Hand-over after visiting a rental firm that lends equipment to lake, harbour and fisheries survey teams. They want an uncrewed inflatable survey boat with electric drive that follows a programmed route and reports over the mobile network. Plan for 100 boats a year.

Hirers are not gentle. Boats get dragged over docks, hit quay walls, and come back salty and wet.

What they asked for:
- Carries 40 kg of instruments at mid-deck. Between runs it stands on two trestles 2.5 m apart, still loaded.
- No more than 30 kg without instruments.
- Inflated, with the drive in any position, it fits a berth 4.5 m by 1.4 m.
- Packed for a van, nothing rigid is longer than 1 m.
- 135 N of thrust at standstill, ahead or astern. At rest and loaded it must also turn on the spot with at least 100 N m.
- Half an hour at full power, and an hour and a half at a survey pace of 1 m/s.
- Works in 0.5 m of water. On a beach nothing of the drive may touch the ground.
- One punctured air chamber must not sink it.
- Electronics sealed to IP65, in fresh and salt water.
- A stop control that someone on the dock can hit. Expect blows of 300 N.

It has to work with what they own: pumps with the usual bayonet fitting for inflatables, chargers giving 29.4 V at 5 A through an M12 L-coded plug, and action cameras on the three-prong mount (prongs 3 mm thick, 3.2 mm apart, M5 screw).

The fisheries teams also troll a sampling line from an ordinary rod, set at different angles. A snag puts 40 N m on the holder at deck level. They measure fish up to 0.8 m on deck, in centimetres, and want a paddle aboard for bringing in a dead boat.

## Design

**What sizes the boat**

Three load cases matter: 40 kg on trestles, 135 N at the propeller in any direction, and rough handling. On the trestles the payload bends the hull with 40 × 9.81 × 2.5 / 4 = 245 N m.

**1. A stiff air panel with two side tubes**

The hull is a drop-stitch panel 3,200 long and 150 thick at 1 bar. Its flat is 874 wide amidships. The upper skin goes slack at 0.1 MPa × 150² / 2 × 874 = 980 N m, four times the trestle load.

Two plain tubes at 0.25 bar would need to be about 290 across just to carry the 245 N m. They would also need a stiff deck between them, jointed to pack within 1 m.

I add a tube about 170 across on each side as a separate chamber. The tubes widen the boat and take the knocks, behind a ribbed rubbing strake. A rail band laps the panel's seam by 30 on each skin. The edge pulls with 0.1 × 75 = 7.5 N/mm, so the glue sees 0.25 MPa.

**2. One steered drive at the stern**

Two fixed thrusters, 0.6 m either side of the centreline and sharing 135 N, turn the boat with only 81 N m. One steered drive works about 1.1 m behind the loaded centre of mass and gives about 150 N m. It also needs only one set of underwater seals.

Steering runs 200° each way, so every direction is covered with overlap. Endless rotation would need slip rings for the motor's phase currents. Instead, three wires run down the hollow shaft, with slack in the head for the twist.

**3. Holding a drive on a soft stern**

A rigid transom built into the panel would stop the hull rolling up. I use a 25 mm polyethylene board on four 10 mm stainless stays, hooked into glued pads on deck and bottom.

With the leg at its deepest, the propeller axis lies 422 below the upper stays, and the stay rows are 176 apart. Each lower stay therefore takes 135 × 422 / 176 / 2 = 162 N. A cross tie joins the upper stays and a tube joins the lower hooks. Flanged sleeves spread the load in the soft board. Bending in the stays is estimated at up to 150 MPa, still to be tested.

**4. Tilt and depth by hand**

The clamp is welded aluminium. A printed nylon block swings between its two notched cheeks through 90°, in steps of 9°. At the deepest setting the thrust turns the block with 135 × 0.507 = 68 N m. At 92.6 mm radius that puts 740 N on the 8 mm latch pin, or 370 N per cheek.

The leg slides 129 in the block. A pinch collar above the block sets the depth, and a star knob clamps the tube. A 4 × 4 key along the fixed tube carries the steering reaction and keeps the head square to the hull.

**5. A leg of two tubes**

The outer tube is 25 × 1.5 and stays still; the 20 × 3 steering shaft turns inside it. Both are stainless 316. Thrust acts 248 below the middle of the foot bush, so the shaft bends with 33.5 N m: 56 MPa at 597 mm³. The bush takes 220 N and the ball bearing in the head 85 N. At the deepest setting the outer tube sees 220 × 178 = 39 N m at the block's lower ring, or 64 MPa.

**6. Steering torque**

The thrust line crosses the steering axis, so thrust itself asks for no torque. Bush friction is about 220 × 0.2 × 0.010 = 0.4 N m. A 3 N m, 24 rpm worm gearmotor with a 2:1 spur stage gives 5.5 N m after losses, at 72°/s. That leaves about 50 N for weed or drag at the propeller, 102 behind the axis. The worm holds the angle without a brake.

The encoder wheel has 80 teeth against the shaft gear's 64, so it turns only 160° each way and its reading is never ambiguous. Limit switches cut each direction, and a hard stop stands 2.2° beyond the steering's 200°.

**7. Propeller on the motor's own shaft**

A 2.2 N m, 1,500 rpm brushless motor delivers 345 W. An ideal 192 mm disc would give (2 × 1000 × 0.029 × 345²)^⅓ = 190 N, so 135 N asks for 71% of the ideal. Direct drive leaves no gears under water. Two lip seals, an O-ring and a zinc anode protect the pod.

**8. Battery and electronics in the head**

A pack on deck would need a power cable and a connector across the stern. In the head, the whole drive comes off as one unit. Seven cells in series match the 29.4 V charger, and 25.2 V × 10 Ah gives 252 Wh.

The aluminium base plate cools the speed controller. The cover is nylon, so that the satellite and mobile antennas work beneath it. A normally closed stop button on its roof cuts both drives.

**9. Deck fittings**

There are two sockets for the rod holder. Its post is weakest at the foot of its ear, 14 × 28: 40 N m / 1,829 mm³ = 22 MPa fore and aft. Pulled sideways it sees 40 N m / 915 mm³ = 44 MPa, too near the 48 or so of sintered PA12: the ear must be thicker. Face teeth set the rod in 20° steps. An engraved foam rule reads to 880 mm. Lashing rings, a camera base and three removable fins complete the deck and bottom.

A telescopic paddle lies in two clips on the starboard tube. There the tube is nearly straight. Pushed in to 0.66 m, it fits between the two handles. The clips' bores are 0.06 smaller than the shaft, so their arms spring open a little and grip it.

Without the fins, the boat would ground on the lower stays' pads, which stand 28 below the hull. Two skids 40 deep are glued on just ahead of them, where the stays still unhook sideways. Under the loaded boat each skid carries about 210 N on 40 × 120, or 0.044 MPa, so the panel at 0.1 MPa holds its shape.

**How it is made at 100 a year**
- Skins, stern band and bow cap: coated cloth drawn warm over formers and trimmed there.
- Tilt block, depth collar, cover, rod holder, lock keys and sensor bracket: sintered PA12, which needs no tools and allows hollow and undercut shapes.
- Fins, propeller and accessory bases: moulded. They repeat or need fair surfaces, so they get draft and a clean parting.
- Clamp jaw and cheeks, motor plate and shelf: laser-cut, with holes that set positions reamed or drilled afterwards.
- Shafts, flange and pod: turned, with bearing and seal seats cut in one chucking where they must run true.
- Stays: bent from bar that is threaded while straight. Motor board: routed. Clamp arms and base plate: milled. Gears: hobbed. Deck pads and gasket: cut from foam sheet.
- Bought: core fabric, tapes, valves, stay pads, skids sawn from PVC plate, handles, paddle, motors, bearings, seals, battery and electronic modules.

**Order of assembly**
1. Laminate both skins on the core, close the seam with the rail band and test with air.
2. Make up the tubes, glue them to the inflated panel, then add rail tapes, strakes and fittings.
3. Hook in the stays, fit their sleeves and bolt on the motor board.
4. Build the pod and steering shaft as one lower unit.
5. Pass the fixed tube through the tilt block and push the shaft up through it. Fit seal, bearing and snap ring from above.
6. Add gears, steering drive, electronics, gasket and cover.
7. Clamp the drive to the board, and slide the paddle into its clips.

For service, the cover lifts on looped leads after eight screws. Two hand screws release the drive.

**Check against the brief**

| Target | Verdict |
|---|---|
| 40 kg on trestles | Met: 245 against 980 N m |
| 30 kg | Met by estimate: 25 kg with the paddle; weigh the first boat |
| 4.5 × 1.4 m | Met: about 3.9 m at the worst tilt with the leg fully extended, 1.23 m over the strakes |
| Rigid pieces up to 1 m | Met: the drive is 0.89 m |
| 135 N | To be tested |
| 100 N m turning | Met if the thrust is: about 150, though the boat also drifts sideways |
| 30 min at full power | To be tested: 252 Wh / 420 W = 36 min, but the charging diode stops the charge a little short of full, and the drive is held back once the pack reaches 50 °C |
| 1.5 h at 1 m/s | To be tested: 2.1 h if that takes 120 W |
| 0.5 m of water | Met: under 0.4 m at the deepest setting |
| Beaching | Met on firm ground with the leg raised, with or without the fins: the skids keep the lower stays' pads about 12 off it, at the cost of some drag. How far the skids sink into soft sand is to be tested |
| Puncture | One tube lost: met, the panel's flat alone displaces 2.1 m² × 0.15 m = 315 litres against 65 kg. Panel lost: open. The tubes hold roughly 85 litres against 65 kg, stern-heavy: they are centred about 1.7 m from the stern, the mass about 1.0 m, so the stern may go under. Work out how the boat then floats, and add volume aft if it upends; to be tested |
| IP65, salt water | To be tested |
| 300 N blow | Cover met at 23 °C: 300 N × 39 × 77 / 116 / 285 mm³ = 27 MPa against about 48 for sintered PA12; hot from the sun, to be tested. Reach from the dock, grip of the depth collar and bending of the stays: to be tested |
| Pump, charger, camera | Met: Halkey-Roberts valves; M12 L-coded socket, 7 × 4.2 = 29.4 V; three prongs 3 thick, 3.2 apart, for M5 |
| Programmed route, mobile network | To be tested: satellite receiver, compass, control board and modem are in the head |
| Rod, fish, paddle | Rod: open, 44 MPa in the post under a sideways snag until its ear is thicker; the socket and its glued base are to be tested. Fish met: 880 mm rule. Paddle met: 0.66 m long in its clips and 1.05 m drawn out; the clips' grip in a hard knock is to be tested |
| Docks, quay walls | Sides, and the bottom when dragged: to be tested. Astern nothing guards the drive; a bumper has to be designed |
| 100 a year | Processes suit it; not costed |

**Weak spots**
- The latch locks both ways because the pod thrusts both ways. The leg therefore does not kick up when it grounds. This stays open: a latch that yields above full thrust is needed before release.
- The stays are highly stressed, and the pod may sway several millimetres under side thrust. Their fatigue in salt water has to be worked out, and thicker bar used if they fall short.
- Steering is not endless, so the autopilot must sometimes unwind.

design.py (build123d, millimetres) builds the pieces and their assembly, and ends with product, the parts list, where each made piece names the folder of its shop programs. Its other words: bodies: what moves as one, the first standing still; joins: how the copies of a body hold; joints: a tree, each at 0 in the pose drawn; after: joints that move first; holds_by: the pair that keeps a setting, or hand, or load; couples: gears, screws, belts and cables; followers: pushed along until they touch; springs: their two ends; cables: drawn only; order: each copy with the way it comes from, and how far; show: about six seconds of the product at work; comes_out: pulls right out; edge: stands at a table's edge; in_place: wound, tied or threaded where it sits; yearly: how many are made in a year; spec: the ratings, loads, sizes and flows of such a product; drives: what moves each axis; tools: tool points with their payload; balances: it walks, flies, swims or balances. Part 1 of 4:

FILE: design.py
"""Inflatable survey boat: a drop-stitch board with two side chambers, a stayed motor board and one steered electric outboard."""
import math
from bisect import bisect

from build123d import *


UP = (Align.CENTER, Align.CENTER, Align.MIN)
DOWN = (Align.CENTER, Align.CENTER, Align.MAX)
CUT = Mode.SUBTRACT

# ---- Hull: x to starboard, y forward from the stern, z from the seam between deck and bottom ----
DECK_Z = 316  # the fins' tips are the lowest points
LENGTH, HALF_T, SKIN, GLUE = 3200, 75, 0.8, 0.1
ROCKER_FROM, ROCKER = 2280, 72
SEAM_RISE, SEAM_MID = 0.6, 200  # the seam is one plane that climbs to the bow and halves the panel at this y
STRIPS, STRIP_STATIONS, CREASE = 14, 9, 0.4
# y, half width of the panel, half width of its flat deck
PANEL = [(0, 74, 42), (35, 130, 54), (85, 184, 82), (170, 250, 154), (270, 312, 226), (380, 366, 290), (500, 406, 340), (650, 432, 376), (850, 452, 402), (1150, 470, 423),
         (1600, 484, 437), (2050, 470, 422), (2450, 412, 358), (2700, 344, 278), (2900, 260, 174), (3040, 178, 80), (3120, 116, 36), (3170, 68, 20), (3200, 30, 12)]
# y, how far the tube stands out beyond the panel, angle of its crease on the panel's shoulder, angles that its arc spans above and below the seam
TUBE = [(330, 1, 22, 36, 36), (380, 11, 40, 56, 56), (450, 32, 55, 82, 80), (540, 58, 63, 110, 104), (660, 86, 66, 127, 120), (850, 112, 65, 136, 128), (1150, 124, 65, 139, 129),
        (1600, 122, 65, 140, 128), (2050, 120, 66, 141, 127), (2450, 114, 68, 139, 125), (2700, 94, 68, 128, 114), (2880, 58, 60, 100, 92), (2980, 27, 44, 68, 66), (3050, 1, 22, 36, 36)]
STRAKE_HALF, STRAKE_T, STRAKE_RIB, STRAKE_SHEER = 22, 2.5, 2.5, 12
STERN_BAND_Y, STERN_BAND, PLEAT, PLEAT_PITCH, PLEAT_SWEEP = 165, (-24, 48), 3.5, 18, 16
BOW_CAP_Y, BOW_CAP = 3095, (-24, 84)
VALVE_Y, TUBE_VALVE_Y, TUBE_VALVE_LEAN, VALVE_D, VALVE_HOLE = 285, 625, 76, 90, 32
THREAD_PITCH, THREAD_ROW = 70, 0.5
RAIL_BAND, BAND_RAMP = (-30, 30), 9  # one band of cloth laps the panel's seam from outside, all round; what lies over it runs down off its edges
TAPE_T, TAPE_STRIPS = 0.6, 3  # the tubes' seam tapes
RAIL_TAPE_W, TIP_RAMP, CORE_INSET = 56, 30, 2  # the rail tape under the strake, and its run up onto a tube's tip; the core's edge from that of the flat deck
TIP_WELD, TIP_POCKET = (4, 16, 28), (40, 60, 80)  # stations from each tip of a tube: where its end seal is welded flat, and where it is open

# ---- Deck fittings: x, y on the deck ----
PAD_T, GROOVE_PITCH, GROOVE_W, ENGRAVE = 3, 52, 0.6, 0.3
BASE_PAD = [(284, 405), (350, 1400), (302, 2255)]  # starboard edge: aft, widest, fore
WHITE_PAD = [(294, 650), (333, 1420), (288, 2190)]
RULE_W, RULE_FROM, RULE_TICK = 100, 1365, 10
PATCH_D, PATCH_T, RING_WIRE, RING_R, RING_LIFT, LOOP_Z = 56, 1.5, 4, 14, 22, 6
SEAT_RINGS = [(262, 890), (262, 1335)]
STERN_RINGS = [(168, 218), (187, 505)]
BOW_RINGS = [(244, 2300), (178, 2600), (122, 2780)]
TOW_RING = (138, 2872)
HANDLE_L, HANDLE_W, HANDLE_FOOT, BUNGEE_D = 210, 40, 36, 5
DECK_HANDLE, TUBE_HANDLES, HANDLE_LEAN, BOW_HANDLE_Y = (-116, 1578), (1075, 2245), 80, 2925
TUBE_R, VALVE_SADDLE_R = 84, 80
CLIP_YS, CLIP_LEAN, CLIP_AXIS = (1340, 1500), 95, 27  # between the carry handles, where the tube is nearly straight
PADDLE_D, PADDLE_L, PADDLE_SHAFT, PADDLE_END, PADDLE_BLADE = 36, 660, 460, 150, (150, 360, 5)  # pushed in; its end lies so far aft of the clips' middle
DOUBLER_T, HANDLE_PATCH, CLIP_PATCH = 1, (270, 44), (76, 70)  # cloth patches on the tubes: length, and degrees round the tube
SOCKET_X, SOCKET_Y, SOCKET_W, SOCKET_L, SOCKET_H, POST_D, KEY_Z, KEY_D = 268, 1790, 116, 146, 32, 28, 22, 6
SOCKET_WALL, POST_COLLAR = 4, (40, 8)  # the post flares over its socket, to carry the ear on its whole width
ROD_HINGE_Z, ROD_ANGLE, EAR_R, EAR_T = 64, 40, 22, 14
ROD_STEP, ROD_TEETH, ROD_STUD = 20, (11, 21, 2), 30  # a ring of face teeth between the ears locks the cradle at each step: from and to which radius, how high
CLEAT_AT, CAMERA_Y = (-322, 2322), 2812
FIN_XS, FIN_Y, FIN_DEPTH, FIN_T, TRACK_L, TRACK_W, TRACK_H, FIN_SCREW = (-220, 0, 220), 640, 150, 4.4, 210, 24, 15, (-80, 11)
SKID, SKID_Y = (40, 120, 40), 255  # width, length, depth: deeper than the lower stays' pads, and just ahead of them

# ---- Motor board and stays: z from the deck ----
BOARD_AFT, BOARD_T, BOARD_TOP, BOARD_FOOT, BOARD_HALF, BOARD_NECK = -48, 25, 118, -134, 132, 119
STAY_X, STAY_ZS, SPARE_ZS, STAY_D, STAY_HOLE, STAY_BEND, LUG_R = 130, (50, -126), (-46, -9), 10, 16.1, 20, 15
WINDOW, RECESS, RECESS_DEEP, BOARD_INSIDE_R = (214, 52, -64), (196, 18, -112), 4, 7  # width, height, z of the middle
STAY_PAD_X, STAY_PAD_Y, EYE_Z, EYE_R, EYE_L, HOOK_X = 80, 172, 16, 12, 26, 114
STAY_END, STAY_THREAD, WASHER_T, SPARE_HOLE = 12, 26, 2, 10.2
BARREL_D, BARREL_L, BARREL_THREAD, BARREL_FLANGE = 16, 24.8, 12, (28, 4)  # a flanged sleeve, screwed on each stay, spreads its load in the soft board
PAD_SEAT = (29, 3)  # the clamp's pads stand in sockets of the board's fore face, so that it cannot walk off
HOOK_END = 12  # each upper hook stands out of its eye for a set collar
TIE_Y, TIE_L, TIE_D, TIE_WALL, TIE_PLAY = 97, 190, 8, 1, 0.2  # the cross tie holds the upper stays apart, against their collars
TIE_PIN = (6, 20)  # it sits on a stub of each stay, so that the mount comes off the hull
HOOK_GAP, HOOK_TIE_SCREW = 10, 45  # the lower hooks all but meet in a tube between their pads: it makes one frame of them, and bears on a pad either way
LOWER_PAD_Y, STAY_COLLAR = 150, (20, 10)

# ---- Clamp: from the tilt pivot. Tilt block and leg: as lowered, z up the shaft, y forward ----
PIVOT, TILT, NOTCH_STEP, TILT_RANGE = (0, -60, 135), 73, 9, (-18, 72)
CHEEK_IN, CLAMP_T, QUADRANT_R, QUADRANT_SWEEP, PIVOT_HOLE = 24, 7.94, 97, 112, 8.3
JAW_HALF, JAW_FOOT, JAW_OPEN, THROAT_R = 73, -122, 50, 7
ARM_X, ARM_W, ARM_T, ARM_HEEL, SCREW_Z = 55, 19.05, 22, 14, -55
SCREW_TIP, SCREW_NECK, SCREW_HEAD, SCREW_L, BAR_AT, BAR_D, BAR_L, SWIVEL_FLOOR = 3, 9, 70, 86, 79, 5, 80, 3
SWIVEL_D, SWIVEL_HUB_D, SWIVEL_L, SWIVEL_BORE, SWIVEL_SCREW_Z = 28, 14, 11.5, 7.6, 8
LEG_OFFSET, SLEEVE, LOWER_RING, SLEEVE_R, KNOB_Z = 44, (14, 70), (-81, -42), 19.5, 45
LATCH_Y, LATCH_Z, LATCH_TRAVEL, LATCH_PIN_D, LATCH_PIN_L, LATCH_ROD_D, LATCH_THREAD = -17, -91, 10, 8, 88, 6, 7
SPINE_TOP, SPINE_FOOT, SPRING_SEAT, SPRING_D, SPRING_WIRE, SPRING_FREE = 34, -112, 14, 9, 1, 39
SPINE_AFT, SPINE_FORE, RAMP, SLEEVE_RAMP, BLOCK_R = -30, -6, 14, 28, 8  # the spine is as wide as the rings, and runs up to them in ramps
SPINE_CORE, SPINE_CORE_SPAN = (31, 15, 4), (-79, 6)  # it is hollow round the latch rod, whose holes let out the powder and the water
BUTTON_Z, BUTTON_D, BUTTON_H = SPINE_TOP + LATCH_TRAVEL, 14, 15
KNOB_NUT, COLLAR_H, COLLAR_SCREW, COLLAR_EAR, DOG_W, DOG_H = 22, 42, (23, 30), 11.5, 8, 5
KNOB_D, KNOB_NECK, KNOB_STUD, COLLAR_TRAVEL = 50, 16, 25, 55
SHOE_W, SHOE_L, SHOE_BACK = 12, 19, 17  # spreads the knob's force over the thin tube
TUBE_D, TUBE_WALL, TUBE_FOOT = 25, 1.5, -198
TUBE_KEY, TUBE_KEY_SPAN = (4, 4), (-50, 125)  # a key along the tube's fore side keeps the head square to the hull at every depth
KEY_WELD = 1.5  # the leg of the stitch welds on both its flanks; the keyways' mouths are chamfered for them
FOOT_D, FOOT_L, FOOT_LAP, FOOT_GROOVE = 33, 26, 12, 10
FOOT_PITCH, FOOT_THREAD = 1, FOOT_LAP + 1.5  # the collar is screwed on the tube's end, M25 x 1
FOOT_BORE, FOOT_MOUTH, BUSH_L, BUSH_LIP, BUSH_BORE = 23.5, 22, 12, 2, 20.25  # the bush is shut in between the collar's lip and the tube
SHAFT_D, SHAFT_WALL, SHAFT_SEAT = 20, 3, 17
DOG_SCREW, DOG_POINT, DOG_Y, DOG_SPOT = (5, 12), (3.5, 2.75), 23, (8, 20)  # ISO 4028: clocks the pod on the shaft; its spot face across, and from the axis
SPINDLE_FOOT, SPINDLE_LAP, SPINDLE_SEAT, SPINDLE_BORE, WELD_CHAMFER = -14, 24, 15, 11, 1.5

# ---- Head: z from the grey plate's outer face, y forward ----
HEAD_Z, HEAD_H, HEAD_AFT, HEAD_WAIST, HEAD_FORE, HEAD_WIDE, HEAD_SLIM, HEAD_R = 182, 138, -150, -5, 98, 71, 62, 8
PLATE_T, ISLAND_H, COVER_WALL, COVER_SKIRT = 5, 15, 4, 1.2
GASKET_T, GASKET_SET, GASKET_W = 4, 2.6, 7  # soft sponge behind the cover's skirt: it takes up the rim's warp and hardly bends the plate
COVER_SKIN, RIM_H, LAND_D = 2, 12, 8.4  # above its rim the cover is thinner; four lands set the gasket's squeeze
SEAL_WASHER_T, SEAL_WASHER_SET = 0.8, 0.65  # under the side screws
COVER_EDGE, CORNER_SCREWS, SIDE_SCREW_YS, SIDE_SCREW_Z, LUG_L, LUG_T = 2, [(58, -138), (50, 86)], (-95, -18), 11, 14, 7
VENT_AT, LAMP_AT, INLET_AT = (0, -115), (48, -115), (28, 74)
INLET_THREAD, INLET_IN, INLET_OUT, COUPLING = (16, 1.5), 10, 13, (12, 1, 10)  # IEC 61076-2-111: the socket is mounted in M16 x 1.5; its plug couples in M12 x 1, 10 deep
FLANGE_D, FLANGE_T, FLANGE_HUB, FLANGE_HUB_D, FLANGE_PCD, SPIGOT_D, BEARING_TOP, TUBE_TOP = 56, 5, 15, 32, 46, 38, 10, -4
TOP_BEARING, TOP_SEAL, SPIGOT_RING = (17, 30, 7), (20, 28, 4), (35, 1.5)  # bearing 6903, lip seal, O-ring
RING_Z, SEAL_Z, SHOULDER_D, LEAD_IN = 5, -2, 19, 15  # a cone leads from the bearing's shoulder onto the seal's track
SPIGOT_TOP, SNAP_GROOVE, SNAP_RING = 13, (31.4, 1.3), (27.4, 1.2, 7)  # a DIN 472 groove for a bore of 30, over the bearing; its ring's bore, thickness and gap
SEAT_GRIP, SEAT_PLAY = 0.005, 0.01  # on the radius of a pressed and of a sliding bearing seat
MODULE, SHAFT_TEETH, PINION_TEETH, WHEEL_TEETH, BACKLASH = 1, 64, 32, 80, 0.1
PINION_Y = -MODULE * (SHAFT_TEETH + PINION_TEETH) / 2
WHEEL_Y = PINION_Y - MODULE * (PINION_TEETH + WHEEL_TEETH) / 2
GEAR_Z, GEAR_W, GEAR_TOP, GEAR_HUB_D, GEAR_SCREW_Z, SHAFT_TOP = 20, 10, 40, 31, 35, 43.5
GEAR_SLEEVE_R, GEAR_NOSE_R, TOOTH_LEAD = 12, 10.5, 0.8
GEAR_KEY, GEAR_KEY_Z, KEY_SUNK, KEY_PLAY = (5, 3, 14), 30, 1.9, 0.2  # DIN 6885-3, the low key for hollow shafts
CIRCLIP, CIRCLIP_GROOVE = (16.2, 20.8, 1), 1.1  # DIN 471 for a shaft of 17: bore, outside, thickness
TIMING_D, GEAR_TIMING, WHEEL_TIMING = 3, (17, 17), (-25, 20)  # rig pins through gear and wheel into the plate hold both at dead ahead while the pinion goes in
PINION_HUB_D, MOTOR_SHAFT_D, MOTOR_FLAT, MOTOR_BOSS = 20, 8, 3, 15
WHEEL_Z, WHEEL_W, WHEEL_HUB_D, WHEEL_TOP, TRIP_R, AXLE_D, AXLE_FOOT_D, AXLE_TOP, MAGNET = 20, 8, 14, 33, 31.5, 5.98, 14, 30.3, (6, 2.5)
STEER_RANGE, OVERRUN, TRIP_PIN, TRIP_Z, TRIP_HOLE, WHEEL_BORE = 200, 2.2, (5, 24), 12, 4.97, 6.03
STOP_ANGLE = math.radians((STEER_RANGE + OVERRUN) * SHAFT_TEETH / WHEEL_TEETH)  # there the trip pin's foot meets a block on the plate, before its top reaches a switch's case
HARD_STOP, HARD_STOP_Y = (2 * TRIP_R * math.sin(STOP_ANGLE) - TRIP_PIN[0], 12), WHEEL_Y + TRIP_R * math.cos(STOP_ANGLE)
POST_H, POST_OD, GEAR_POST_OD, SHEET_T = 36, 8, 9, 3.04
PILOT_D, PILOT_H, PILOT_PLAY, PILOT_THREAD, M4_WASHER = 6, 2.5, 0.03, 11, (4.3, 9, 0.8)  # gear posts and encoder axle stand with pilots in reamed holes
PEG_D, PEG_AT = 5, (17, 12)  # two pegs place the sensor bracket in the motor plate
LOWER_POSTS, UPPER_POSTS = [(27, -30), (27, -66)], [(44, -30), (44, -128)]
MOTOR_Z = PLATE_T + POST_H
SHELF_Z = MOTOR_Z + SHEET_T + POST_H
MOTOR_SCREWS, BRACKET_SCREW_X, ENCODER_Z, ENCODER_W, ENCODER_SCREW = [(14, -37), (14, -77)], 21, 35.5, 23, 8
LIMIT_X, LIMIT_Y, LIMIT_Z, LIMIT_PITCH, BRACKET_T = 2.2, -135.4, 31.2, 6.5, 4
LEVER_PIVOT, LEVER_SWING = (4.7, -5), 16
SENSOR_HOLE, CONTACTOR_AT, CONTACTOR_SCREW, FUSE_AT, FUSE_PITCH = (30, -132), (39, -94), (42, -72), (-43.5, -80), 60
GROMMET = (12, 16, 19, 1.5)  # bore, groove, rim, the rim's thickness
ESC_AT, ESC_SIZE, ESC_PITCH, ESC_PAD = (-20, 64), (40, 58, 18), 34, (40, 44)
DIODE_AT, DIODE = (26, 48), (36, 24, 10)
BATTERY, BATTERY_Y, STRAP_YS, STRAP_W = (75, 152, 48), -69, (-108, -12), 20  # two layers of seven cells, 71 x 149 x 43, and the protection board on top
STOP_CAP = 8  # two rubber-capped standoffs bear the battery when the leg is tilted up
BATTERY_STOP = (28, BATTERY_Y + BATTERY[1] / 2 + STOP_CAP / 2)
PCB, PCB_Y, PCB_HOLES, STANDOFF_H = (84, 74, 1.6), 53, (74, 64), 10
PLUGS = {"gearmotor": (-35, -19), "supply": (-35, -5), "throttle": (-35, 8), "encoder": (35, -20), "limits": (35, -6), "coil": (35, 6), "lamp": (35, 16),
         "switch": (-24, -29), "stop": (24, -29), "receiver": (-24, 20), "modem": (24, 19), "thermistor": (4, -23.5)}  # all on the control board's top, and no two alike
STOP_AT, SWITCH_AT, GNSS_AT, MODEM_AT, PANEL_HOLE = (19, 28), (-19, 28), (-22, 73), (28, 72), 19.2
BEAM_W, BEAM_H, BEAM_RIB, BEAM_PAD, BEAM_LEG = 38, 14, 3.5, 4, 35  # the buttons sit in a channel across the cover's roof, which takes a blow on the stop button down the walls

# ---- Pod: z aft along the propeller's axis from the steering axis, y up the shaft ----
POD_Z, POD_D, POD_NOSE, NOSE_D, NOSE_L, POD_END = -452, 68, -36, 40, 22, 80
POD_BEARING, POD_SEAL, POD_RING = (10, 26, 8), (10, 19, 5), (50, 2)  # bearings 6000, lip seals, O-ring
PRELOAD_RING, PRELOAD_ROOM = (22, 1.5), 1.2  # an O-ring springs the rear bearing, which slides in its seat
RELIEF_D, FRONT_SEAT, WINDING_D = 22, 6, 51  # between the front bearing's face and the windings lies a gallery, 6 deep, for the leads
STATOR_D, STATOR_BORE, STATOR_Z, STACK, END_TURNS, ROTOR_D, ROTOR_BORE = 54, 36, 26, 40, 6, 35, 12
STRUT_SPOT, STRUT_FLAT, STRUT_FLOOR, STRUT_BORE, WIRE_WAY, WIRE_WAY_R, WIRE_WAY_Z = 26, 32, 15, 20.1, 10, 19.5, -2
WIRE_FLOOR = 1 - WIRE_WAY_R - WIRE_WAY / 2
ANODE, ANODE_THREAD = (30, 5), 12.5  # on the nose's flat
TAIL_SPIGOT, TAIL_T, TAIL_END, TAIL_BOSS_D, REAR_SEAT, TAIL_PCD = 7, 4, 88, 33, 67.5, 61
SEAL_LIP_D, SEAL_LIP_T = 13, 1  # the seals go in from the bearing's side, against this lip
PROP_Z, HUB_D, HUB_L, PROP_PITCH, PROP_TURN, DRIVE_PIN = 89, 30, 26, 110, 59, (3, 20)
BLADE = [(11, 19, 5.6), (17, 28, 5.9), (26, 39, 5.4), (40, 56, 4.6), (58, 68, 3.6), (76, 62, 2.8), (88, 44, 2.2), (94, 24, 1.7), (96, 8, 1.3)]  # radius, chord, thickness
BLADE_EDGE, BLADE_ROOT_R, HUB_BORE, HUB_WALL, HUB_RIB, HUB_DRAFT = 1, 1.5, 10.1, 3.5, 2.5, 0.6  # the hub is cored out from its fore end
SPINNER_D, SPINNER_L, PROP_THREAD, PIN_MOUTH = 28, 18, 8, 4
NOSE_R, TAIL_GROOVE, GROOVE_WIDE, SPINNER_R, TOMMY_Z = 30, 75, 2.65, 11, 4


# ================================================================ hull
def sin(a): return math.sin(math.radians(a))
def cos(a): return math.cos(math.radians(a))
def tan(a): return math.tan(math.radians(a))


def fair(rows):
    """A batten through rows (y, a, b, ...): gives a, b, ... at any y."""
    ys, n = [r[0] for r in rows], len(rows)
    gap = [b - a for a, b in zip(ys, ys[1:])]
    columns = []
    for v in list(zip(*rows))[1:]:
        pivot, load, bend = [1.0] * n, [0.0] * n, [0.0] * n
        for i in range(1, n - 1):
            f = gap[i - 1] / pivot[i - 1] if i > 1 else 0
            pivot[i] = 2 * (gap[i - 1] + gap[i]) - f * gap[i - 1]
            load[i] = 6 * ((v[i + 1] - v[i]) / gap[i] - (v[i] - v[i - 1]) / gap[i - 1]) - f * load[i - 1]
        for i in range(n - 2, 0, -1):
            bend[i] = (load[i] - gap[i] * bend[i + 1]) / pivot[i]
        columns.append((v, bend))

    def at(y):
        i = min(max(bisect(ys, y) - 1, 0), n - 2)
        t = (y - ys[i]) / gap[i]
        return [(1 - t) * v[i] + t * v[i + 1] + gap[i] ** 2 / 6 * (((1 - t) ** 3 - 1 + t) * m[i] + (t ** 3 - t) * m[i + 1]) for v, m in columns]
    return at


panel_row, tube_row = fair(PANEL), fair(TUBE)
HULL = Location((0, SEAM_MID, DECK_Z - HALF_T), (SEAM_RISE, 0, 0)) * Location((0, -SEAM_MID, 0))


def slope(f, y): return f(y + 0.5) - f(y - 0.5)
def station(y): return Plane.XZ.offset(-y)


def height(y, side):
    """From the seam to the deck (1) or to the bottom (-1)."""
    rocker = ROCKER * (max(y - ROCKER_FROM, 0) / (LENGTH - ROCKER_FROM)) ** 2
    return HALF_T + side * (rocker - (y - SEAM_MID) * tan(SEAM_RISE))


def spaced(y0, y1, count):
    """Stations that close up toward both ends."""
    return [y0 + (y1 - y0) * (0.25 * k / count + 0.375 * (1 - cos(180 * k / count))) for k in range(count + 1)]


def outline(plane, points): return [plane.from_local_coords(tuple(p)) for p in points]


def curve(points):
    """A spline with the same knots at every station, so that a loft through such curves is fair."""
    return Edge.make_spline([Vector(p) for p in points], parameters=[k / (len(points) - 1) for k in range(len(points))])


def lofted(sections):
    """A loft through closed outlines: a batten runs through like points, and a strip lies between each two, in lengths of a few stations. A ring ends on its first outline."""
    breaks = [0, *range(STRIP_STATIONS, len(sections) - STRIP_STATIONS // 2, STRIP_STATIONS), len(sections) - 1]
    faces = [Face(Wire.make_polygon(sections[k])) for k in (0, -1) if sections[0] is not sections[-1]]
    for first, last in zip(breaks, breaks[1:]):
        battens = [curve(points) for points in zip(*sections[first:last + 1])]
        strips = [Face.make_surface_from_curves(a, b) for a, b in zip(battens, battens[1:] + battens[:1])]
        faces += [Face(strip.outer_wire()) if strip.is_planar else strip for strip in strips]
    return Solid(Shell(faces)).fix()


def panel_at(y, side, out=0.0):
    """Half width, half width of the flat and height of one half of the panel, out from its outer face."""
    wide, flat = panel_row(y)
    nose = max(HALF_T - min(y, LENGTH - y), 0) / (HALF_T + out)
    return wide + out * math.hypot(1, slope(lambda v: panel_row(v)[0], y)), flat, (height(y, side) + out) * math.sqrt(max(1 - nose ** 2, 4e-6))


def arch(y, side, out):
    """Points across the panel at y, from seam to seam over the deck or the bottom."""
    wide, flat, high = panel_at(y, side, out)
    half = [(flat + (wide - flat) * cos(90 * k / STRIPS), side * high * sin(90 * k / STRIPS)) for k in range(STRIPS + 1)]
    return half + [(-x, z) for x, z in reversed(half)]


def panel_stations():
    aft = [SKIN / 2] + [HALF_T - (HALF_T - SKIN) * cos(a) for a in (9, 18, 27, 37, 48, 60, 72, 85)] + [92, 122, 160, 208, 268, 340, 426, 528, 646, 780, 930, 1090, 1256, 1428]
    return [*aft, LENGTH / 2, *(LENGTH - y for y in reversed(aft))]


def panel_skin(side):
    sections = [outline(station(y), arch(y, side, 0) + arch(y, side, -SKIN)[::-1]) for y in panel_stations()]
    with BuildPart() as skin:
        add(lofted(sections), clean=False)
        if side > 0:
            with Locations((0, VALVE_Y, height(VALVE_Y, 1))):
                Cylinder(VALVE_HOLE / 2, 10, mode=CUT)
    return skin.part


def make_deck_skin(): return panel_skin(1)
def make_bottom_skin(): return panel_skin(-1)


def band_lift(z):
    """How far the rail band holds the cloth that lies over it off the panel."""
    t = min(max((abs(z) - RAIL_BAND[1]) / BAND_RAMP - 1, 0), 1)
    return (SKIN + GLUE) * (1 + cos(180 * t)) / 2


def tube_wall(y, side, angle):
    """A point on the inside of the starboard tube's wall, where it lies on the rail band and the panel's shoulder."""
    wide, flat, high = panel_at(y, side, GLUE + SKIN + band_lift(height(y, side) * sin(angle)))
    return Vector(flat + (wide - flat) * cos(angle), y, side * high * sin(angle))


def tube_at(y, side):
    """The inside of the tube's arc: centre, half axes and span, and the crease's angle on the panel."""
    bulge, crease, *spans = tube_row(y)
    span, reach, corner = spans[side < 0], tube_wall(y, side, 0).X + bulge, tube_wall(y, side, crease)
    across = (reach - corner.X) / (1 - cos(span))
    return reach - across, across, abs(corner.Z) / sin(span), span, crease


def tube_inside(y, side):
    """Points round the inside of half the starboard tube: up the wall that lies on the panel, round the crease and down the arc."""
    centre, across, tall, span, crease = tube_at(y, side)
    angles = lambda end, steps: [end * k / steps for k in range(steps + 1)]
    *wall, corner = [tube_wall(y, side, a) for a in angles(crease, STRIPS * 2 // 3)]
    arc = [Vector(centre + across * cos(a), y, side * tall * sin(a)) for a in angles(span, STRIPS * 3 // 2)[-2::-1]]
    start, end = (corner + (p - corner) * CREASE for p in (wall[-1], arc[0]))
    return wall + [start * (1 - t) ** 2 + corner * 2 * t * (1 - t) + end * t * t for t in (0, 0.3, 0.5, 0.7, 1)] + arc


def tube_outside(y, side):
    inside, outside = tube_inside(y, side), []
    for k, (aft, p, fore) in enumerate(zip(tube_inside(y - 0.5, side), inside, tube_inside(y + 0.5, side))):
        round_ = (inside[k + 1] - p).normalized() + (p - inside[k - 1]).normalized() if 0 < k < len(inside) - 1 else Vector(0, 0, side if k == 0 else -side)
        out = round_.cross(fore - aft).normalized() * SKIN * side
        outside.append(p + out - (fore - aft) * out.Y)
    return outside


def handed(points, hand): return [Vector(hand * p.X, p.Y, p.Z) for p in points]
def tube_stations(): return spaced(TUBE[0][0], TUBE[-1][0], 36)


def tube_spot(y, angle, side=1):
    """A point on the outside of the starboard tube."""
    centre, across, tall, _, _ = tube_at(y, side)
    lean = slope(lambda v: panel_row(v)[0] + tube_row(v)[0], y)
    normal = Vector(tall * cos(angle), 0, side * across * sin(angle)).normalized()
    return Vector(centre + across * cos(angle), y, side * tall * sin(angle)) + normal * SKIN * math.hypot(1, normal.X * lean)


def on_tube(y, angle, hand, span=0.5):
    """A place on the starboard (1) or port (-1) tube, y along it and z out of it; it touches span before and behind y."""
    fore, aft, inboard, outboard = handed([tube_spot(y + span, angle), tube_spot(y - span, angle), tube_spot(y, angle + 1), tube_spot(y, angle - 1)], hand)
    normal = ((outboard - inboard) * hand).cross(fore - aft).normalized()
    return Location(Plane(origin=(fore + aft) / 2, x_dir=(fore - aft).cross(normal), z_dir=normal))


def tube_skin(side, hand):
    """The skin of the starboard (1) or port (-1) tube, above (1) or below (-1) the seam."""
    sections = [handed(tube_outside(y, side) + tube_inside(y, side)[::-1], hand) for y in tube_stations()]
    with BuildPart() as skin:
        add(lofted(sections), clean=False)
        if side > 0:
            with Locations(on_tube(TUBE_VALVE_Y, TUBE_VALVE_LEAN, hand)):
                Cylinder(VALVE_HOLE / 2, 14, mode=CUT)
    return skin.part


def make_tube_top_starboard(): return tube_skin(1, 1)
def make_tube_top_port(): return tube_skin(1, -1)
def make_tube_bottom_starboard(): return tube_skin(-1, 1)
def make_tube_bottom_port(): return tube_skin(-1, -1)


def tube_lean(y): return math.hypot(1, slope(lambda v: panel_row(v)[0] + tube_row(v)[0], y))


def tube_tape(hand):
    """Laps the tube's inner seam from inside, and ends within the pockets of both end seals."""
    sections = []
    for y in tube_stations()[2:-2]:
        wall = tube_inside(y, -1)[TAPE_STRIPS:0:-1] + tube_inside(y, 1)[:TAPE_STRIPS + 1]
        lift = GLUE + (TAPE_T + GLUE) * (min(y - TUBE[0][0], TUBE[-1][0] - y) < TIP_POCKET[-1] + TIP_RAMP)
        back, face = ([p + Vector(out * tube_lean(y), 0, 0) for p in wall] for out in (lift, lift + TAPE_T))
        sections.append(handed(back + face[::-1], hand))
    with BuildPart() as tape:
        add(lofted(sections), clean=False)
    return tape.part


def make_tube_tape_starboard(): return tube_tape(1)
def make_tube_tape_port(): return tube_tape(-1)


def pocket_inside(y, side):
    """Points round the room in half an end seal; its folds fill the crease."""
    points, cloth = tube_inside(y, side), Vector(TAPE_T * tube_lean(y), 0, 0)
    return [p + cloth for p in points[:STRIPS // 2 + 1]] + [p - cloth for p in points[-STRIPS - 2:]]


def tip_seal(fore, hand):
    """A pocket of folded tape that shuts the tube's end. It opens toward the chamber, so the air presses it on the skins."""
    def body(half, stations):
        ys = sorted(TUBE[-1][0] - s if fore else TUBE[0][0] + s for s in stations)
        return lofted([handed(half(y, 1) + half(y, -1)[-2:0:-1], hand) for y in ys])
    with BuildPart() as seal:
        add(body(tube_inside, TIP_WELD + TIP_POCKET), clean=False)
        add(body(pocket_inside, (*TIP_POCKET[:-1], TIP_POCKET[-1] + 1)), clean=False, mode=CUT)
    return seal.part


def make_aft_seal_starboard(): return tip_seal(False, 1)
def make_aft_seal_port(): return tip_seal(False, -1)
def make_fore_seal_starboard(): return tip_seal(True, 1)
def make_fore_seal_port(): return tip_seal(True, -1)


def panel_x(y, z):
    """The panel's half width at that height; 0 where there is no panel."""
    if not 0 < y < LENGTH:
        return 0
    wide, flat, high = panel_at(y, 1 if z > 0 else -1)
    return flat + (wide - flat) * math.sqrt(1 - (z / high) ** 2) if abs(z) < high else 0


def over_panel(y, z, out):
    """The half width of what lies so far out on the panel's side."""
    return panel_x(y, z) + out * math.hypot(1, slope(lambda v: panel_x(v, z), y), slope(lambda v: panel_x(y, v), z))


def hull_x(y, z):
    """The half width over rail band and tube, as a strip lies that rides up onto the tube's tips."""
    beyond = max(TUBE[0][0] - y, y - TUBE[-1][0], 0)
    over = over_panel(y, z, band_lift(z) + (2 * SKIN + GLUE + TUBE[0][1]) * max(1 - beyond / TIP_RAMP, 0))
    if beyond:
        return over
    side = 1 if z > 0 else -1
    _, _, tall, _, _ = tube_at(y, side)
    return max(over, tube_spot(y, math.degrees(math.asin(abs(z) / (tall + SKIN))), side).X)


def band_reach(y0, way, bearing, z):
    """How far the panel's outside lies from the centre line at y0, along a bearing from astern (way -1) or ahead (1)."""
    near, far = 0, 400
    for _ in range(26):
        r = (near + far) / 2
        near, far = (r, far) if abs(r * sin(bearing)) < panel_x(y0 + way * r * cos(bearing), z) else (near, r)
    return near


def band_line(y0, way, bearing, levels, out, pleat=0):
    """Points (radius, z) up a band round one end of the panel, out(z) from the panel; its ends may be pleated."""
    points = []
    for z in levels:
        r = band_reach(y0, way, bearing, z)
        round_ = (band_reach(y0, way, bearing + 2, z) - band_reach(y0, way, bearing - 2, z)) / (r * math.radians(4))
        up = (band_reach(y0, way, bearing, z + 1) - band_reach(y0, way, bearing, z - 1)) / 2
        fold = pleat * max(1 - (90 - abs(bearing)) / PLEAT_SWEEP, 0) ** 2 * sin(180 * (z - STERN_BAND[0]) / PLEAT_PITCH) ** 2
        points.append((r + fold + out(z) * math.hypot(1, round_, up), z))
    return points


def band_stations(y0, way, beyond=0):
    bearings = range(-90 - beyond, 91 + beyond, 5)
    return [(b, Plane(origin=(0, y0, 0), x_dir=(sin(b), way * cos(b), 0), z_dir=(way * cos(b), -sin(b), 0))) for b in bearings]


def band_levels(span, strips=16): return [span[0] + (span[1] - span[0]) * k / strips for k in range(strips + 1)]


def make_rail_band():
    """Carries the main chamber's seam all round the panel, stern and bow too. Its own ends lap under the stern band"""
    levels, faces = band_levels(RAIL_BAND, 10), ((GLUE + SKIN, 1), (GLUE, -1))

    def side(hand):
        return [[Vector(hand * over_panel(y, z, out), y, z) for out, up in faces for z in levels[::up]] for y in spaced(STERN_BAND_Y, BOW_CAP_Y, 36)]

    def end(y0, way):
        return [outline(plane, [p for out, up in faces for p in band_line(y0, way, b, levels[::up], lambda z: out)]) for b, plane in band_stations(y0, way, -5)]
    sections = side(1) + end(BOW_CAP_Y, 1)[::-1] + side(-1)[::-1] + end(STERN_BAND_Y, -1)
    with BuildPart() as band:
        add(lofted(sections + sections[:1]), clean=False)
    return band.part


def cap_line(y0, way, bearing, span, out, pleat):
    """Up stern band or bow cap, out from its inside, which lies on the rail band."""
    return band_line(y0, way, bearing, band_levels(span), lambda z: band_lift(z) + 2 * GLUE + out, pleat)


def end_band(y0, way, span, pleat=0):
    """It guards the rail band, and holds no air."""
    sections = [outline(plane, cap_line(y0, way, b, span, SKIN, pleat) + cap_line(y0, way, b, span, 0, pleat)[::-1]) for b, plane in band_stations(y0, way)]
    with BuildPart() as band:
        add(lofted(sections), clean=False)
    return band.part


def make_stern_band(): return end_band(STERN_BAND_Y, -1, STERN_BAND, PLEAT)
def make_bow_cap(): return end_band(BOW_CAP_Y, 1, BOW_CAP)


def rail_stations():
    aft, fore = TUBE[0][0], TUBE[-1][0]
    return [STERN_BAND_Y + 0.5, *range(aft - 4 * TIP_RAMP, aft, TIP_RAMP), *tube_stations(), fore + TIP_RAMP / 2, fore + TIP_RAMP, BOW_CAP_Y - 0.5]


def rail_top(y): return STRAKE_SHEER * (1 - y / LENGTH) ** 4 + STRAKE_HALF


def rail_x(y, z, out):
    """The half width of what lies so far out on the hull's side."""
    return hull_x(y, z) + out * math.hypot(1, (hull_x(y + 20, z) - hull_x(y - 20, z)) / 40, slope(lambda v: hull_x(y, v), z))


def rail_tape(hand):
    """Coated cloth over the outer seam, from stern band to bow cap: it carries the tube's hoop load, and the strake only guards it."""
    sections = []
    for y in rail_stations():
        levels = [rail_top(y) - RAIL_TAPE_W * k / 8 for k in range(9)]
        back, face = ([(hand * rail_x(y, z, out), z) for z in levels] for out in (GLUE, GLUE + TAPE_T))
        sections.append(outline(station(y), back + face[::-1]))
    with BuildPart() as tape:
        add(lofted(sections), clean=False)
    return tape.part


def make_rail_tape_starboard(): return rail_tape(1)
def make_rail_tape_port(): return rail_tape(-1)


def strake(hand):
    """Three-ribbed rubbing strake on the rail tape."""
    sections = []
    for y in rail_stations():
        lean = math.hypot(1, (hull_x(y + 20, 1) - hull_x(y - 20, 1)) / 40)
        levels = [rail_top(y) + STRAKE_HALF * (k / 6 - 2) for k in range(13)]
        back = [(rail_x(y, z, 2 * GLUE + TAPE_T), z) for z in levels]
        face = [(x + lean * (STRAKE_T + STRAKE_RIB * (k % 4 > 0) + STRAKE_RIB / 3 * (k % 4 == 2)), z) for k, (x, z) in enumerate(back)]
        sections.append(outline(station(y), [(hand * x, z) for x, z in face + back[::-2]]))
    with BuildPart() as strip:
        add(lofted(sections), clean=False)
    return strip.part


def make_strake_starboard(): return strake(1)
def make_strake_port(): return strake(-1)


def make_drop_stitch_core():
    """The threads reach as far as deck and bottom are flat, and so lie behind all four stay pads."""
    first, last = HALF_T, LENGTH - HALF_T

    def side_view(inset):
        with BuildSketch(Plane.YZ) as view:
            with BuildLine():
                for side in (1, -1):
                    spot = lambda y: (y, side * (height(y, side) - SKIN - inset))
                    Line(spot(first), spot(ROCKER_FROM))
                    handle = ((ROCKER_FROM + last) / 2, spot(ROCKER_FROM)[1] - (last - ROCKER_FROM) / 2 * tan(SEAM_RISE))
                    Bezier(spot(ROCKER_FROM), handle, spot(last))
                for y in (first, last):
                    Line((y, height(y, 1) - SKIN - inset), (y, SKIN + inset - height(y, -1)))
            make_face()
        return view.sketch
    whole, between = side_view(GLUE), side_view(GLUE + THREAD_ROW)
    edge = [(panel_row(y)[1] - CORE_INSET, y) for y in (first + CORE_INSET, *(y for y in panel_stations() if first < y < last), last - CORE_INSET)]
    with BuildPart() as core:
        extrude(whole, amount=500, both=True)
        extrude(Compound([Pos(x + THREAD_ROW / 2, 0, 0) * between for x in range(-THREAD_PITCH * 15 // 2, THREAD_PITCH * 7, THREAD_PITCH)]).faces(), amount=THREAD_PITCH - THREAD_ROW, dir=(1, 0, 0), mode=CUT)
        with BuildSketch():
            Polygon(*edge, *[(-x, y) for x, y in reversed(edge)], align=None)
        extrude(amount=200, both=True, mode=Mode.INTERSECT)
        with Locations((0, VALVE_Y, 20)):
            Cylinder(VALVE_HOLE - 2, HALF_T, align=UP, mode=CUT)
    return core.part


# ================================================================ deck fittings
def both(spots): return [(hand * x, y) for x, y in spots for hand in (1, -1)]
def on_flat(x, y, turn=0, lift=0): return Location((x, y, DECK_Z + lift), (0, 0, turn))
def under_flat(x, y): return Location((x, y, DECK_Z - 2 * HALF_T), (0, 180, 0))


def on_bow(x, y, turn=0):
    lean = math.degrees(math.atan(slope(lambda v: height(v, 1), y)))
    return HULL * Location((x, y, height(y, 1) + GLUE), (lean, 0, 0)) * Rot(0, 0, turn)


def pad_outline(edge, aft_r, fore_r):
    with BuildSketch() as pad:
        with BuildLine():
            for hand in (1, -1):
                ThreePointArc(*[(hand * x, y) for x, y in edge])
            for x, y in (edge[0], edge[-1]):
                Line((x, y), (-x, y))
        make_face()
        fillet(pad.vertices().group_by(Axis.Y)[0], aft_r)
        fillet(pad.vertices().group_by(Axis.Y)[-1], fore_r)
        with Locations(*both([(SOCKET_X, SOCKET_Y)])):
            RectangleRounded(SOCKET_W + 2, SOCKET_L + 2, 25, mode=CUT)
        with Locations(DECK_HANDLE):
            RectangleRounded(HANDLE_W + 2, HANDLE_L + 2, 5, mode=CUT)
    return pad.sketch


def base_pad_outline():
    pad = pad_outline(BASE_PAD, 110, 60)
    with BuildSketch() as flat:
        add(pad)
        with Locations(*both(SEAT_RINGS + STERN_RINGS[1:])):
            Circle(PATCH_D / 2 + 1, mode=CUT)
    return flat.sketch


def white_pad_outline():
    pad = pad_outline(WHITE_PAD, 36, 50)
    with BuildSketch() as flat:
        add(pad)
        with Locations((0, RULE_FROM - 0.5)):
            Rectangle(RULE_W + 1, LENGTH, align=(Align.CENTER, Align.MIN), mode=CUT)
        with Locations(*both([(x - RING_R / 2, y) for x, y in SEAT_RINGS])):
            RectangleRounded(2 * RING_R + 4, 2 * RING_R + 10, 10, mode=CUT)
    return flat.sketch


def groove_xs(): return [(k - 5.5) * GROOVE_PITCH for k in range(12)]


def make_base_pad():
    flat = base_pad_outline()
    with BuildPart() as pad:
        extrude(flat, amount=PAD_T, dir=(0, 0, 1))
    return pad.part


def make_white_pad():
    flat = white_pad_outline()
    with BuildPart() as pad:
        extrude(flat, amount=PAD_T, dir=(0, 0, 1))
        with Locations(*[(x, LENGTH / 2, PAD_T) for x in groove_xs()]):
            Box(GROOVE_W, LENGTH, ENGRAVE, align=DOWN, mode=CUT)
    return pad.part


RULE_L = BASE_PAD[-1][1] - RULE_FROM


def rule_ticks(): return [(k * RULE_TICK, 44 if k % 10 == 0 else 28 if k % 5 == 0 else 12) for k in range(1, RULE_L // RULE_TICK)]


def make_fish_rule():
    with BuildPart() as rule:
        Box(RULE_W, RULE_L, PAD_T, align=(Align.CENTER, Align.MIN, Align.MIN))
        with BuildSketch(Plane.XY.offset(PAD_T)):
            for y, long in rule_ticks():
                with Locations((RULE_W / 2 - long / 2, y)):
                    Rectangle(long, GROOVE_W / 2)
        extrude(amount=-ENGRAVE, mode=CUT)
    return rule.part


def turned(points):
    """The solid that an outline (radius, z) sweeps about z."""
    with BuildPart() as body:
        with BuildSketch(Plane.XZ):
            Polygon(*points, align=None)
        revolve(axis=Axis.Z)
    return body.part


def valve(saddle=None):
    """Halkey-Roberts valve in its bonded base, under its bayonet cap; on a tube the base follows the curve."""
    neck, rim = VALVE_HOLE / 2 - 0.4, VALVE_D / 2
    base = turned([(0, -16 if saddle else 0), (rim, -16 if saddle else 0), (rim, 2), (rim - 6, 4), (rim - 8, 4), (rim - 10, 6), (rim - 15, 6), (rim - 16, 4), (0, 4)])
    cap = valve_cap()
    with BuildPart() as body:
        add(base)
        if saddle:
            with Locations((0, 0, -saddle)):
                Cylinder(saddle, 2 * VALVE_D, rotation=(90, 0, 0), mode=CUT)
        Cylinder(neck, 28, align=DOWN)
        with Locations((0, 0, 4)):
            add(cap)
    return body.part


def make_deck_valve(): return valve()
def make_tube_valve(): return valve(VALVE_SADDLE_R)


def valve_cap():
    with BuildPart() as cap:
        Cylinder(27, 4, align=UP)
        chamfer(cap.edges().sort_by(Axis.Z)[-1], 1.5)
        with BuildSketch(Plane.XY.offset(4)):
            SlotOverall(46, 8)
        extrude(amount=6)
    return cap.part


def handle(high, grip, saddle=None):
    """Webbing loop with a foam grip, on two glued feet."""
    end, foot = HANDLE_L / 2, HANDLE_L / 2 - HANDLE_FOOT
    with BuildPart() as strap:
        with BuildSketch():
            with Locations((0, end - HANDLE_FOOT / 2), (0, HANDLE_FOOT / 2 - end)):
                RectangleRounded(HANDLE_W, HANDLE_FOOT, 4)
        extrude(amount=7)
        if saddle:
            extrude(strap.faces().group_by(Axis.Z)[0], amount=4)
            with Locations((0, 0, -saddle)):
                Cylinder(saddle, 2 * HANDLE_L, rotation=(90, 0, 0), mode=CUT)
        with BuildSketch(Plane.YZ):
            Polygon((-foot - 8, 3), (-foot + 16, high), (foot - 16, high), (foot + 8, 3), (foot + 8, 6.5), (foot - 16, high + 3), (-foot + 16, high + 3), (-foot - 8, 6.5), align=None)
        extrude(amount=HANDLE_W / 2 - 5, both=True)
        with BuildSketch(Plane.XZ):
            with Locations((0, high + 1.5)):
                RectangleRounded(HANDLE_W - 4, grip, grip / 2 - 1)
        extrude(amount=foot - 18, both=True)
    return strap.part


def make_deck_handle(): return handle(12, 10)
def make_tube_handle(): return handle(16, 12, TUBE_R)
def make_bow_handle(): return handle(34, 32)


def doubler(y, angle, hand, size):
    """A patch with round ends, on the tube under a handle or a clip."""
    long, wide = size
    end, sections = min(long / 2, HANDLE_FOOT + 2), []
    corner = [(long / 2 - end * (1 - cos(a)), wide / 2 * sin(a)) for a in (12, 30, 50, 70)]
    for along, half in [*((-s, w) for s, w in corner), *((s * (long / 2 - end * 0.8), wide / 2) for s in (-1, 0, 1)), *reversed(corner)]:
        places = [on_tube(y + along, angle + half * (k / 3 - 1), hand) for k in range(7)]
        back, face = ([(place * Pos(0, 0, out)).position for place in places] for out in (GLUE, GLUE + DOUBLER_T))
        sections.append([Vector(p.X, y + along, p.Z) for p in back + face[::-1]])
    with BuildPart() as patch:
        add(lofted(sections), clean=False)
    return patch.part


def make_aft_handle_patch_starboard(): return doubler(TUBE_HANDLES[0], HANDLE_LEAN, 1, HANDLE_PATCH)
def make_aft_handle_patch_port(): return doubler(TUBE_HANDLES[0], HANDLE_LEAN, -1, HANDLE_PATCH)
def make_fore_handle_patch_starboard(): return doubler(TUBE_HANDLES[1], HANDLE_LEAN, 1, HANDLE_PATCH)
def make_fore_handle_patch_port(): return doubler(TUBE_HANDLES[1], HANDLE_LEAN, -1, HANDLE_PATCH)
def make_aft_clip_patch(): return doubler(CLIP_YS[0], CLIP_LEAN, 1, CLIP_PATCH)
def make_fore_clip_patch(): return doubler(CLIP_YS[1], CLIP_LEAN, 1, CLIP_PATCH)


def make_ring_patch():
    with BuildPart() as patch:
        Cylinder(PATCH_D / 2, PATCH_T, align=UP)
        with Locations((0, 0, LOOP_Z)):
            Cylinder(LOOP_Z - 1, RING_R, rotation=(0, 90, 0))
            Cylinder(RING_WIRE / 2 + 0.1, 2 * RING_R, rotation=(0, 90, 0), mode=CUT)
    return patch.part


def make_d_ring():
    with BuildPart() as ring:
        with BuildLine() as path:
            FilletPolyline((-RING_R, 5), (-RING_R, 0), (RING_R, 0), (RING_R, 5), radius=RING_WIRE)
            ThreePointArc((RING_R, 5), (0, 5 + RING_R), (-RING_R, 5))
        with BuildSketch(Plane(origin=path.wire() @ 0, z_dir=path.wire() % 0)):
            Circle(RING_WIRE / 2)
        sweep(path=path.wire())
    return ring.part


def make_paddle_clip():
    with BuildPart() as clip:
        with BuildSketch(Plane.XZ):
            Rectangle(56, 14)
            with Locations((0, CLIP_AXIS)):
                Circle(26)
                Circle(PADDLE_D / 2 - 0.03, mode=CUT)  # its arms grip the shaft
                Polygon((-12, 0), (12, 0), (20, 30), (-20, 30), align=None, mode=CUT)
            with Locations((0, -TUBE_R)):
                Circle(TUBE_R, mode=CUT)
        extrude(amount=17, both=True)
    return clip.part


def make_paddle():
    """Pushed in; its plain end slides through the clips."""
    wide, long, thick = PADDLE_BLADE
    with BuildPart() as paddle:
        Cylinder(PADDLE_D / 2, PADDLE_SHAFT, align=UP)
        with BuildSketch(Plane.XZ):
            with Locations((0, PADDLE_L - long / 2)):
                RectangleRounded(wide, long, 50)
        extrude(amount=thick / 2, both=True)
    return paddle.part


def socket_moulding():
    floor, wall, rim = 3, 3, 9
    with BuildPart() as base:
        with BuildSketch():
            RectangleRounded(SOCKET_W, SOCKET_L, 24)
        extrude(amount=rim, taper=3)
        with BuildSketch(Plane.XY.offset(floor)):
            RectangleRounded(SOCKET_W - 2.4 * wall, SOCKET_L - 2.4 * wall, 24 - 1.2 * wall)
        extrude(amount=rim, taper=-3, mode=CUT)
        Cone(POST_D / 2 + SOCKET_WALL + 0.6, POST_D / 2 + SOCKET_WALL, SOCKET_H, align=UP)
        for turn in (54, -54):
            with BuildSketch(Plane.XY.rotated((0, 0, turn))):
                Rectangle(2 * 82, 2.6)
            rib = extrude(amount=SOCKET_H - 5, taper=1, mode=Mode.PRIVATE)
            add(rib & Cone(110, 14, SOCKET_H - 5, align=UP, mode=Mode.PRIVATE))
        with Locations((0, 0, 4)):
            Cone(POST_D / 2 + 0.1, POST_D / 2 + 0.4, SOCKET_H - 4, align=UP, mode=CUT)
    return base.part


def make_accessory_base():
    moulding = socket_moulding()
    with BuildPart() as base:
        add(moulding)
        with Locations((0, 0, KEY_Z)):
            Cylinder(KEY_D / 2, 2 * POST_D, rotation=(0, 90, 0), mode=CUT)
    return base.part


def make_lock_key():
    """Its pin is whole in both walls of the socket. Two barbs on its tip snap out behind the socket, and are pinched to let go."""
    socket, barb = POST_D / 2 + SOCKET_WALL + 0.5, KEY_D / 2 + 0.5
    end, tip = 1 - socket, -socket - 12
    with BuildPart() as key:
        with Locations(Location((end, 0, 0), (0, 90, 0))):
            Cylinder(KEY_D / 2 - 0.15, socket - end, align=UP)
        with Locations(Location((socket, 0, 0), (0, 90, 0))):
            Cylinder(KEY_D / 2 + 1.5, 15, align=UP)
        with BuildSketch(Plane.XZ):
            half = [(tip, 1.4), (tip + 2, 2.4), (-socket - 2, barb), (-socket, barb), (-socket, barb - 1), (tip + 3, 1.5), (tip + 3, 0.9), (end, 0.9)]
            Polygon(*[(x, -y) for x, y in half], *reversed(half), align=None)
        extrude(amount=1.2, both=True)
        with BuildSketch():
            with Locations((50, 0)):
                RectangleRounded(52, 22, 8)
            with Locations((67, 0)):
                Circle(3, mode=CUT)
        extrude(amount=KEY_D / 2 + 0.5, both=True)
    return key.part

def face_teeth(play, reach):
    """Square flanks, so that the load does not lift the teeth out."""
    with BuildSketch() as teeth:
        with PolarLocations(0, 360 // ROD_STEP):
            flank = [(r, r * tan(ROD_STEP / 4) + play) for r in (ROD_TEETH[0] - play, reach)]
            Polygon(*[(r, -half) for r, half in flank], *reversed(flank), align=None)
    return teeth.sketch


def make_rod_post():
    r, rim, top = POST_D / 2, POST_COLLAR[0] / 2, SOCKET_H + POST_COLLAR[1]
    stem = turned([(0, 4), (r - 1, 4), (r, 5), (r, SOCKET_H), (rim, top - 2), (rim, top), (0, top)])
    teeth = Plane.YZ * Pos(0, ROD_HINGE_Z) * face_teeth(-0.1, ROD_TEETH[1])
    with BuildPart() as post:
        add(stem)
        with BuildSketch(Plane.YZ):
            with Locations((0, ROD_HINGE_Z)):
                Circle(EAR_R)
            Polygon((-r, top), (r, top), (EAR_R - 1, ROD_HINGE_Z - 6), (1 - EAR_R, ROD_HINGE_Z - 6), align=None)
        extrude(amount=-EAR_T)
        with BuildSketch(Plane.YZ):
            with Locations((0, KEY_Z)):
                SlotOverall(KEY_D + 2, KEY_D + 0.2, rotation=90)
            with Locations((0, ROD_HINGE_Z)):
                Circle(3.3)
        extrude(amount=30, both=True, mode=CUT)
        extrude(teeth, amount=ROD_TEETH[2], dir=(1, 0, 0))
    return post.part


def hex_radius(across_flats): return across_flats / 2 / cos(30)


def make_rod_cradle():
    above, aft, fore = 45, -36, 150
    gaps = Plane.YZ * face_teeth(0.1, EAR_R + 1)
    with BuildPart() as cradle:
        with BuildSketch(Plane.YZ):
            Circle(EAR_R)
            Polygon((-EAR_R, 0), (EAR_R, 0), (30, above - 8), (-24, above - 8), align=None)
        extrude(amount=EAR_T)
        with Locations(Location((0, aft, above), (-90, 0, 0))):
            Cone(20, 24, fore - aft, align=UP)
            Cone(16, 20, fore - aft, align=UP, mode=CUT)
        with BuildSketch(Plane.XY.offset(above)):  # slots for the reel's foot and the rod's trigger
            with Locations((0, fore)):
                SlotOverall(150, 18, rotation=90)
        extrude(amount=30, mode=CUT)
        with BuildSketch(Plane.XY.offset(above)):
            with Locations((0, fore)):
                SlotOverall(60, 26, rotation=90)
        extrude(amount=30, both=True, mode=CUT)
        Cylinder(3.3, 60, rotation=(0, 90, 0), mode=CUT)
        with BuildSketch(Plane.YZ.offset(EAR_T)):
            RegularPolygon(hex_radius(10.2), 6)
        extrude(amount=-5.2, mode=CUT)
        extrude(gaps, amount=ROD_TEETH[2] + 0.3, dir=(1, 0, 0), mode=CUT)
    return cradle.part


def hump(*rows):
    with BuildPart() as body:
        for z, wide, long in rows:
            with BuildSketch(Plane.XY.offset(z)):
                RectangleRounded(wide, long, 12)
        loft(ruled=True)
    return body.part


def make_line_cleat():
    outside, room = hump((0, 88, 70), (8, 88, 70), (44, 44, 36)), hump((0, 68, 50), (8, 80, 63), (41, 40, 32))
    way = Pos(0, 0, 22) * Cylinder(12, 100, rotation=(0, 90, 0))
    with BuildPart() as cleat:
        add(outside)
        add(room - way, mode=CUT)  # hollow from below
        with Locations((0, 0, 22)):
            Cylinder(9, 100, rotation=(0, 90, 0), mode=CUT)
    return cleat.part


def make_camera_base():
    """Three prongs of the action-camera standard: 3 mm thick, 3.2 apart, for an M5 screw."""
    with BuildPart() as base:
        Cone(42, 38, 5, align=UP)
        for x in (-7.7, -1.5, 4.7):
            with BuildSketch(Plane.YZ.offset(x)):
                with Locations((0, 12)):
                    SlotOverall(23, 15, rotation=90)
                with Locations((0, 16)):
                    Circle(2.65, mode=CUT)
            extrude(amount=3)
    return base.part


def fin_foot(play):
    """The T that slides in the track; its arms taper, for the mould."""
    half = [(8 + play, 4.2 - play), (8 + play, 7 + play), (FIN_T / 2 + play, 7.3 + play), (FIN_T / 2 + play, TRACK_H + 2)]
    return [(0, 3.9 - play), *half, *[(-x, z) for x, z in reversed(half)]]


def make_fin_track():
    with BuildPart() as track:
        with BuildSketch():
            RectangleRounded(64, TRACK_L + 30, 20)
        extrude(amount=2.5)
        with BuildSketch(Plane.YZ):
            Polygon((-TRACK_L / 2, 0), (TRACK_L / 2 + 6, 0), (TRACK_L / 2 - 12, TRACK_H), (-TRACK_L / 2, TRACK_H), align=None)
        extrude(amount=TRACK_W / 2, both=True)
        with BuildSketch(Plane.XZ.offset(TRACK_L / 2)):
            Polygon(*fin_foot(0.25), align=None)
        extrude(amount=19.7 - TRACK_L, mode=CUT)
        with Locations((0, *FIN_SCREW)):
            Cylinder(2.25, 30, rotation=(0, 90, 0), mode=CUT)
    return track.part


def foil(chord, thick):
    """A section with a round nose toward +y and a land at its tail."""
    with BuildSketch() as section:
        with BuildLine():
            add(curve([(0.4, -chord / 2), (0.36 * thick, -0.2 * chord), (thick / 2, 0.15 * chord), (0.3 * thick, 0.43 * chord), (0, chord / 2),
                       (-0.3 * thick, 0.43 * chord), (-thick / 2, 0.15 * chord), (-0.36 * thick, -0.2 * chord), (-0.4, -chord / 2)]))
            Line((0.4, -chord / 2), (-0.4, -chord / 2))
        make_face()
    return section.sketch


def make_fin():
    rows = [(0, -10, 170, FIN_T - 0.2), (0.3, -14, 134, 4), (0.6, -38, 106, 3.6), (0.85, -72, 80, 3), (1, -108, 40, 2.4)]  # share of the depth, y, chord, thickness
    sections = [Pos(0, y, TRACK_H + 1 + share * FIN_DEPTH) * foil(chord, thick) for share, y, chord, thick in rows]
    with BuildPart() as fin:
        with BuildSketch(Plane.XZ.offset(TRACK_L / 2)):
            Polygon(*fin_foot(0), align=None)
        extrude(amount=20 - TRACK_L)
        with BuildSketch():  # draft on both ends of the foot
            aft, fore = -TRACK_L / 2, TRACK_L / 2 - 20
            Polygon((0, aft), (10, aft + 0.3), (10, fore - 0.3), (0, fore), (-10, fore - 0.3), (-10, aft + 0.3), align=None)
        extrude(amount=2 * TRACK_H, mode=Mode.INTERSECT)
        loft(sections)
        with Locations((0, *FIN_SCREW)):
            Cylinder(2.25, 30, rotation=(0, 90, 0), mode=CUT)
    return fin.part


def make_skid():
    """Keeps the lower stays' pads off the ground; both ends are bevelled, to ride over edges."""
    wide, long, deep = SKID
    with BuildPart() as skid:
        with BuildSketch():
            RectangleRounded(wide, long, 8)
        extrude(amount=deep)
        with BuildSketch(Plane.YZ):
            Polygon((-long / 2, 0), (long / 2, 0), (long / 2, 6), (6, deep), (18 - long / 2, deep), (-long / 2, deep - 18), align=None)
        extrude(amount=wide, both=True, mode=Mode.INTERSECT)
    return skid.part


# ================================================================ motor board
def board_outline():
    """In the board's own x, y: as seen from astern."""
    shoulder = STAY_ZS[0] + 22
    half = [(BOARD_HALF, BOARD_FOOT), (BOARD_HALF, STAY_ZS[0]), (BOARD_NECK, shoulder), (BOARD_NECK, BOARD_TOP)]
    with BuildSketch() as board:
        Polygon(*half, *[(-x, y) for x, y in reversed(half)], align=None)
        fillet(board.vertices().group_by(Axis.Y)[-1], 14)
        with Locations(*both([(STAY_X, z) for z in STAY_ZS])):
            Circle(LUG_R)
        with Locations(*both([(STAY_X, z) for z in SPARE_ZS])):
            Circle(LUG_R - 4)
        offset(amount=BOARD_INSIDE_R)
        offset(amount=-BOARD_INSIDE_R)
        with Locations((0, WINDOW[2])):
            RectangleRounded(*WINDOW[:2], BOARD_INSIDE_R, mode=CUT)
    return board.sketch


def stay_holes(): return both([(STAY_X, z) for z in STAY_ZS])
def spare_holes(): return both([(STAY_X, SPARE_ZS[0])])
def pad_seats(): return both([(ARM_X, PIVOT[2] + SCREW_Z)])


def make_motor_board():
    flat = board_outline()
    with BuildPart() as board:
        extrude(flat, amount=BOARD_T, dir=(0, 0, -1))
        with BuildSketch():
            with Locations((0, RECESS[2])):
                RectangleRounded(*RECESS[:2], BOARD_INSIDE_R)
        extrude(amount=-RECESS_DEEP, mode=CUT)
        for spots, d in ((stay_holes(), STAY_HOLE), (spare_holes(), SPARE_HOLE)):
            with Locations(*spots):
                Hole(d / 2)
        with Locations(*[(x, y, -BOARD_T) for x, y in pad_seats()]):
            Cylinder(PAD_SEAT[0] / 2, PAD_SEAT[1], align=UP, mode=CUT)
    return board.part


def stay_corners(upper, hand):
    """From the threaded end, forward through the board, to the hook in the pad's eye."""
    z, pad, eye = (STAY_ZS[0], STAY_PAD_Y, EYE_Z) if upper else (STAY_ZS[1], LOWER_PAD_Y, -2 * HALF_T - EYE_Z)
    knee = [] if upper else [(STAY_X - 6, 66, eye)]  # round the stern's underside
    corners = [(STAY_X, BOARD_AFT - STAY_END, z), (STAY_X, 4, z), *knee, (HOOK_X, pad, eye), (STAY_PAD_X - EYE_L / 2 - HOOK_END if upper else HOOK_GAP / 2, pad, eye)]
    return [(hand * x, y, z) for x, y, z in corners]
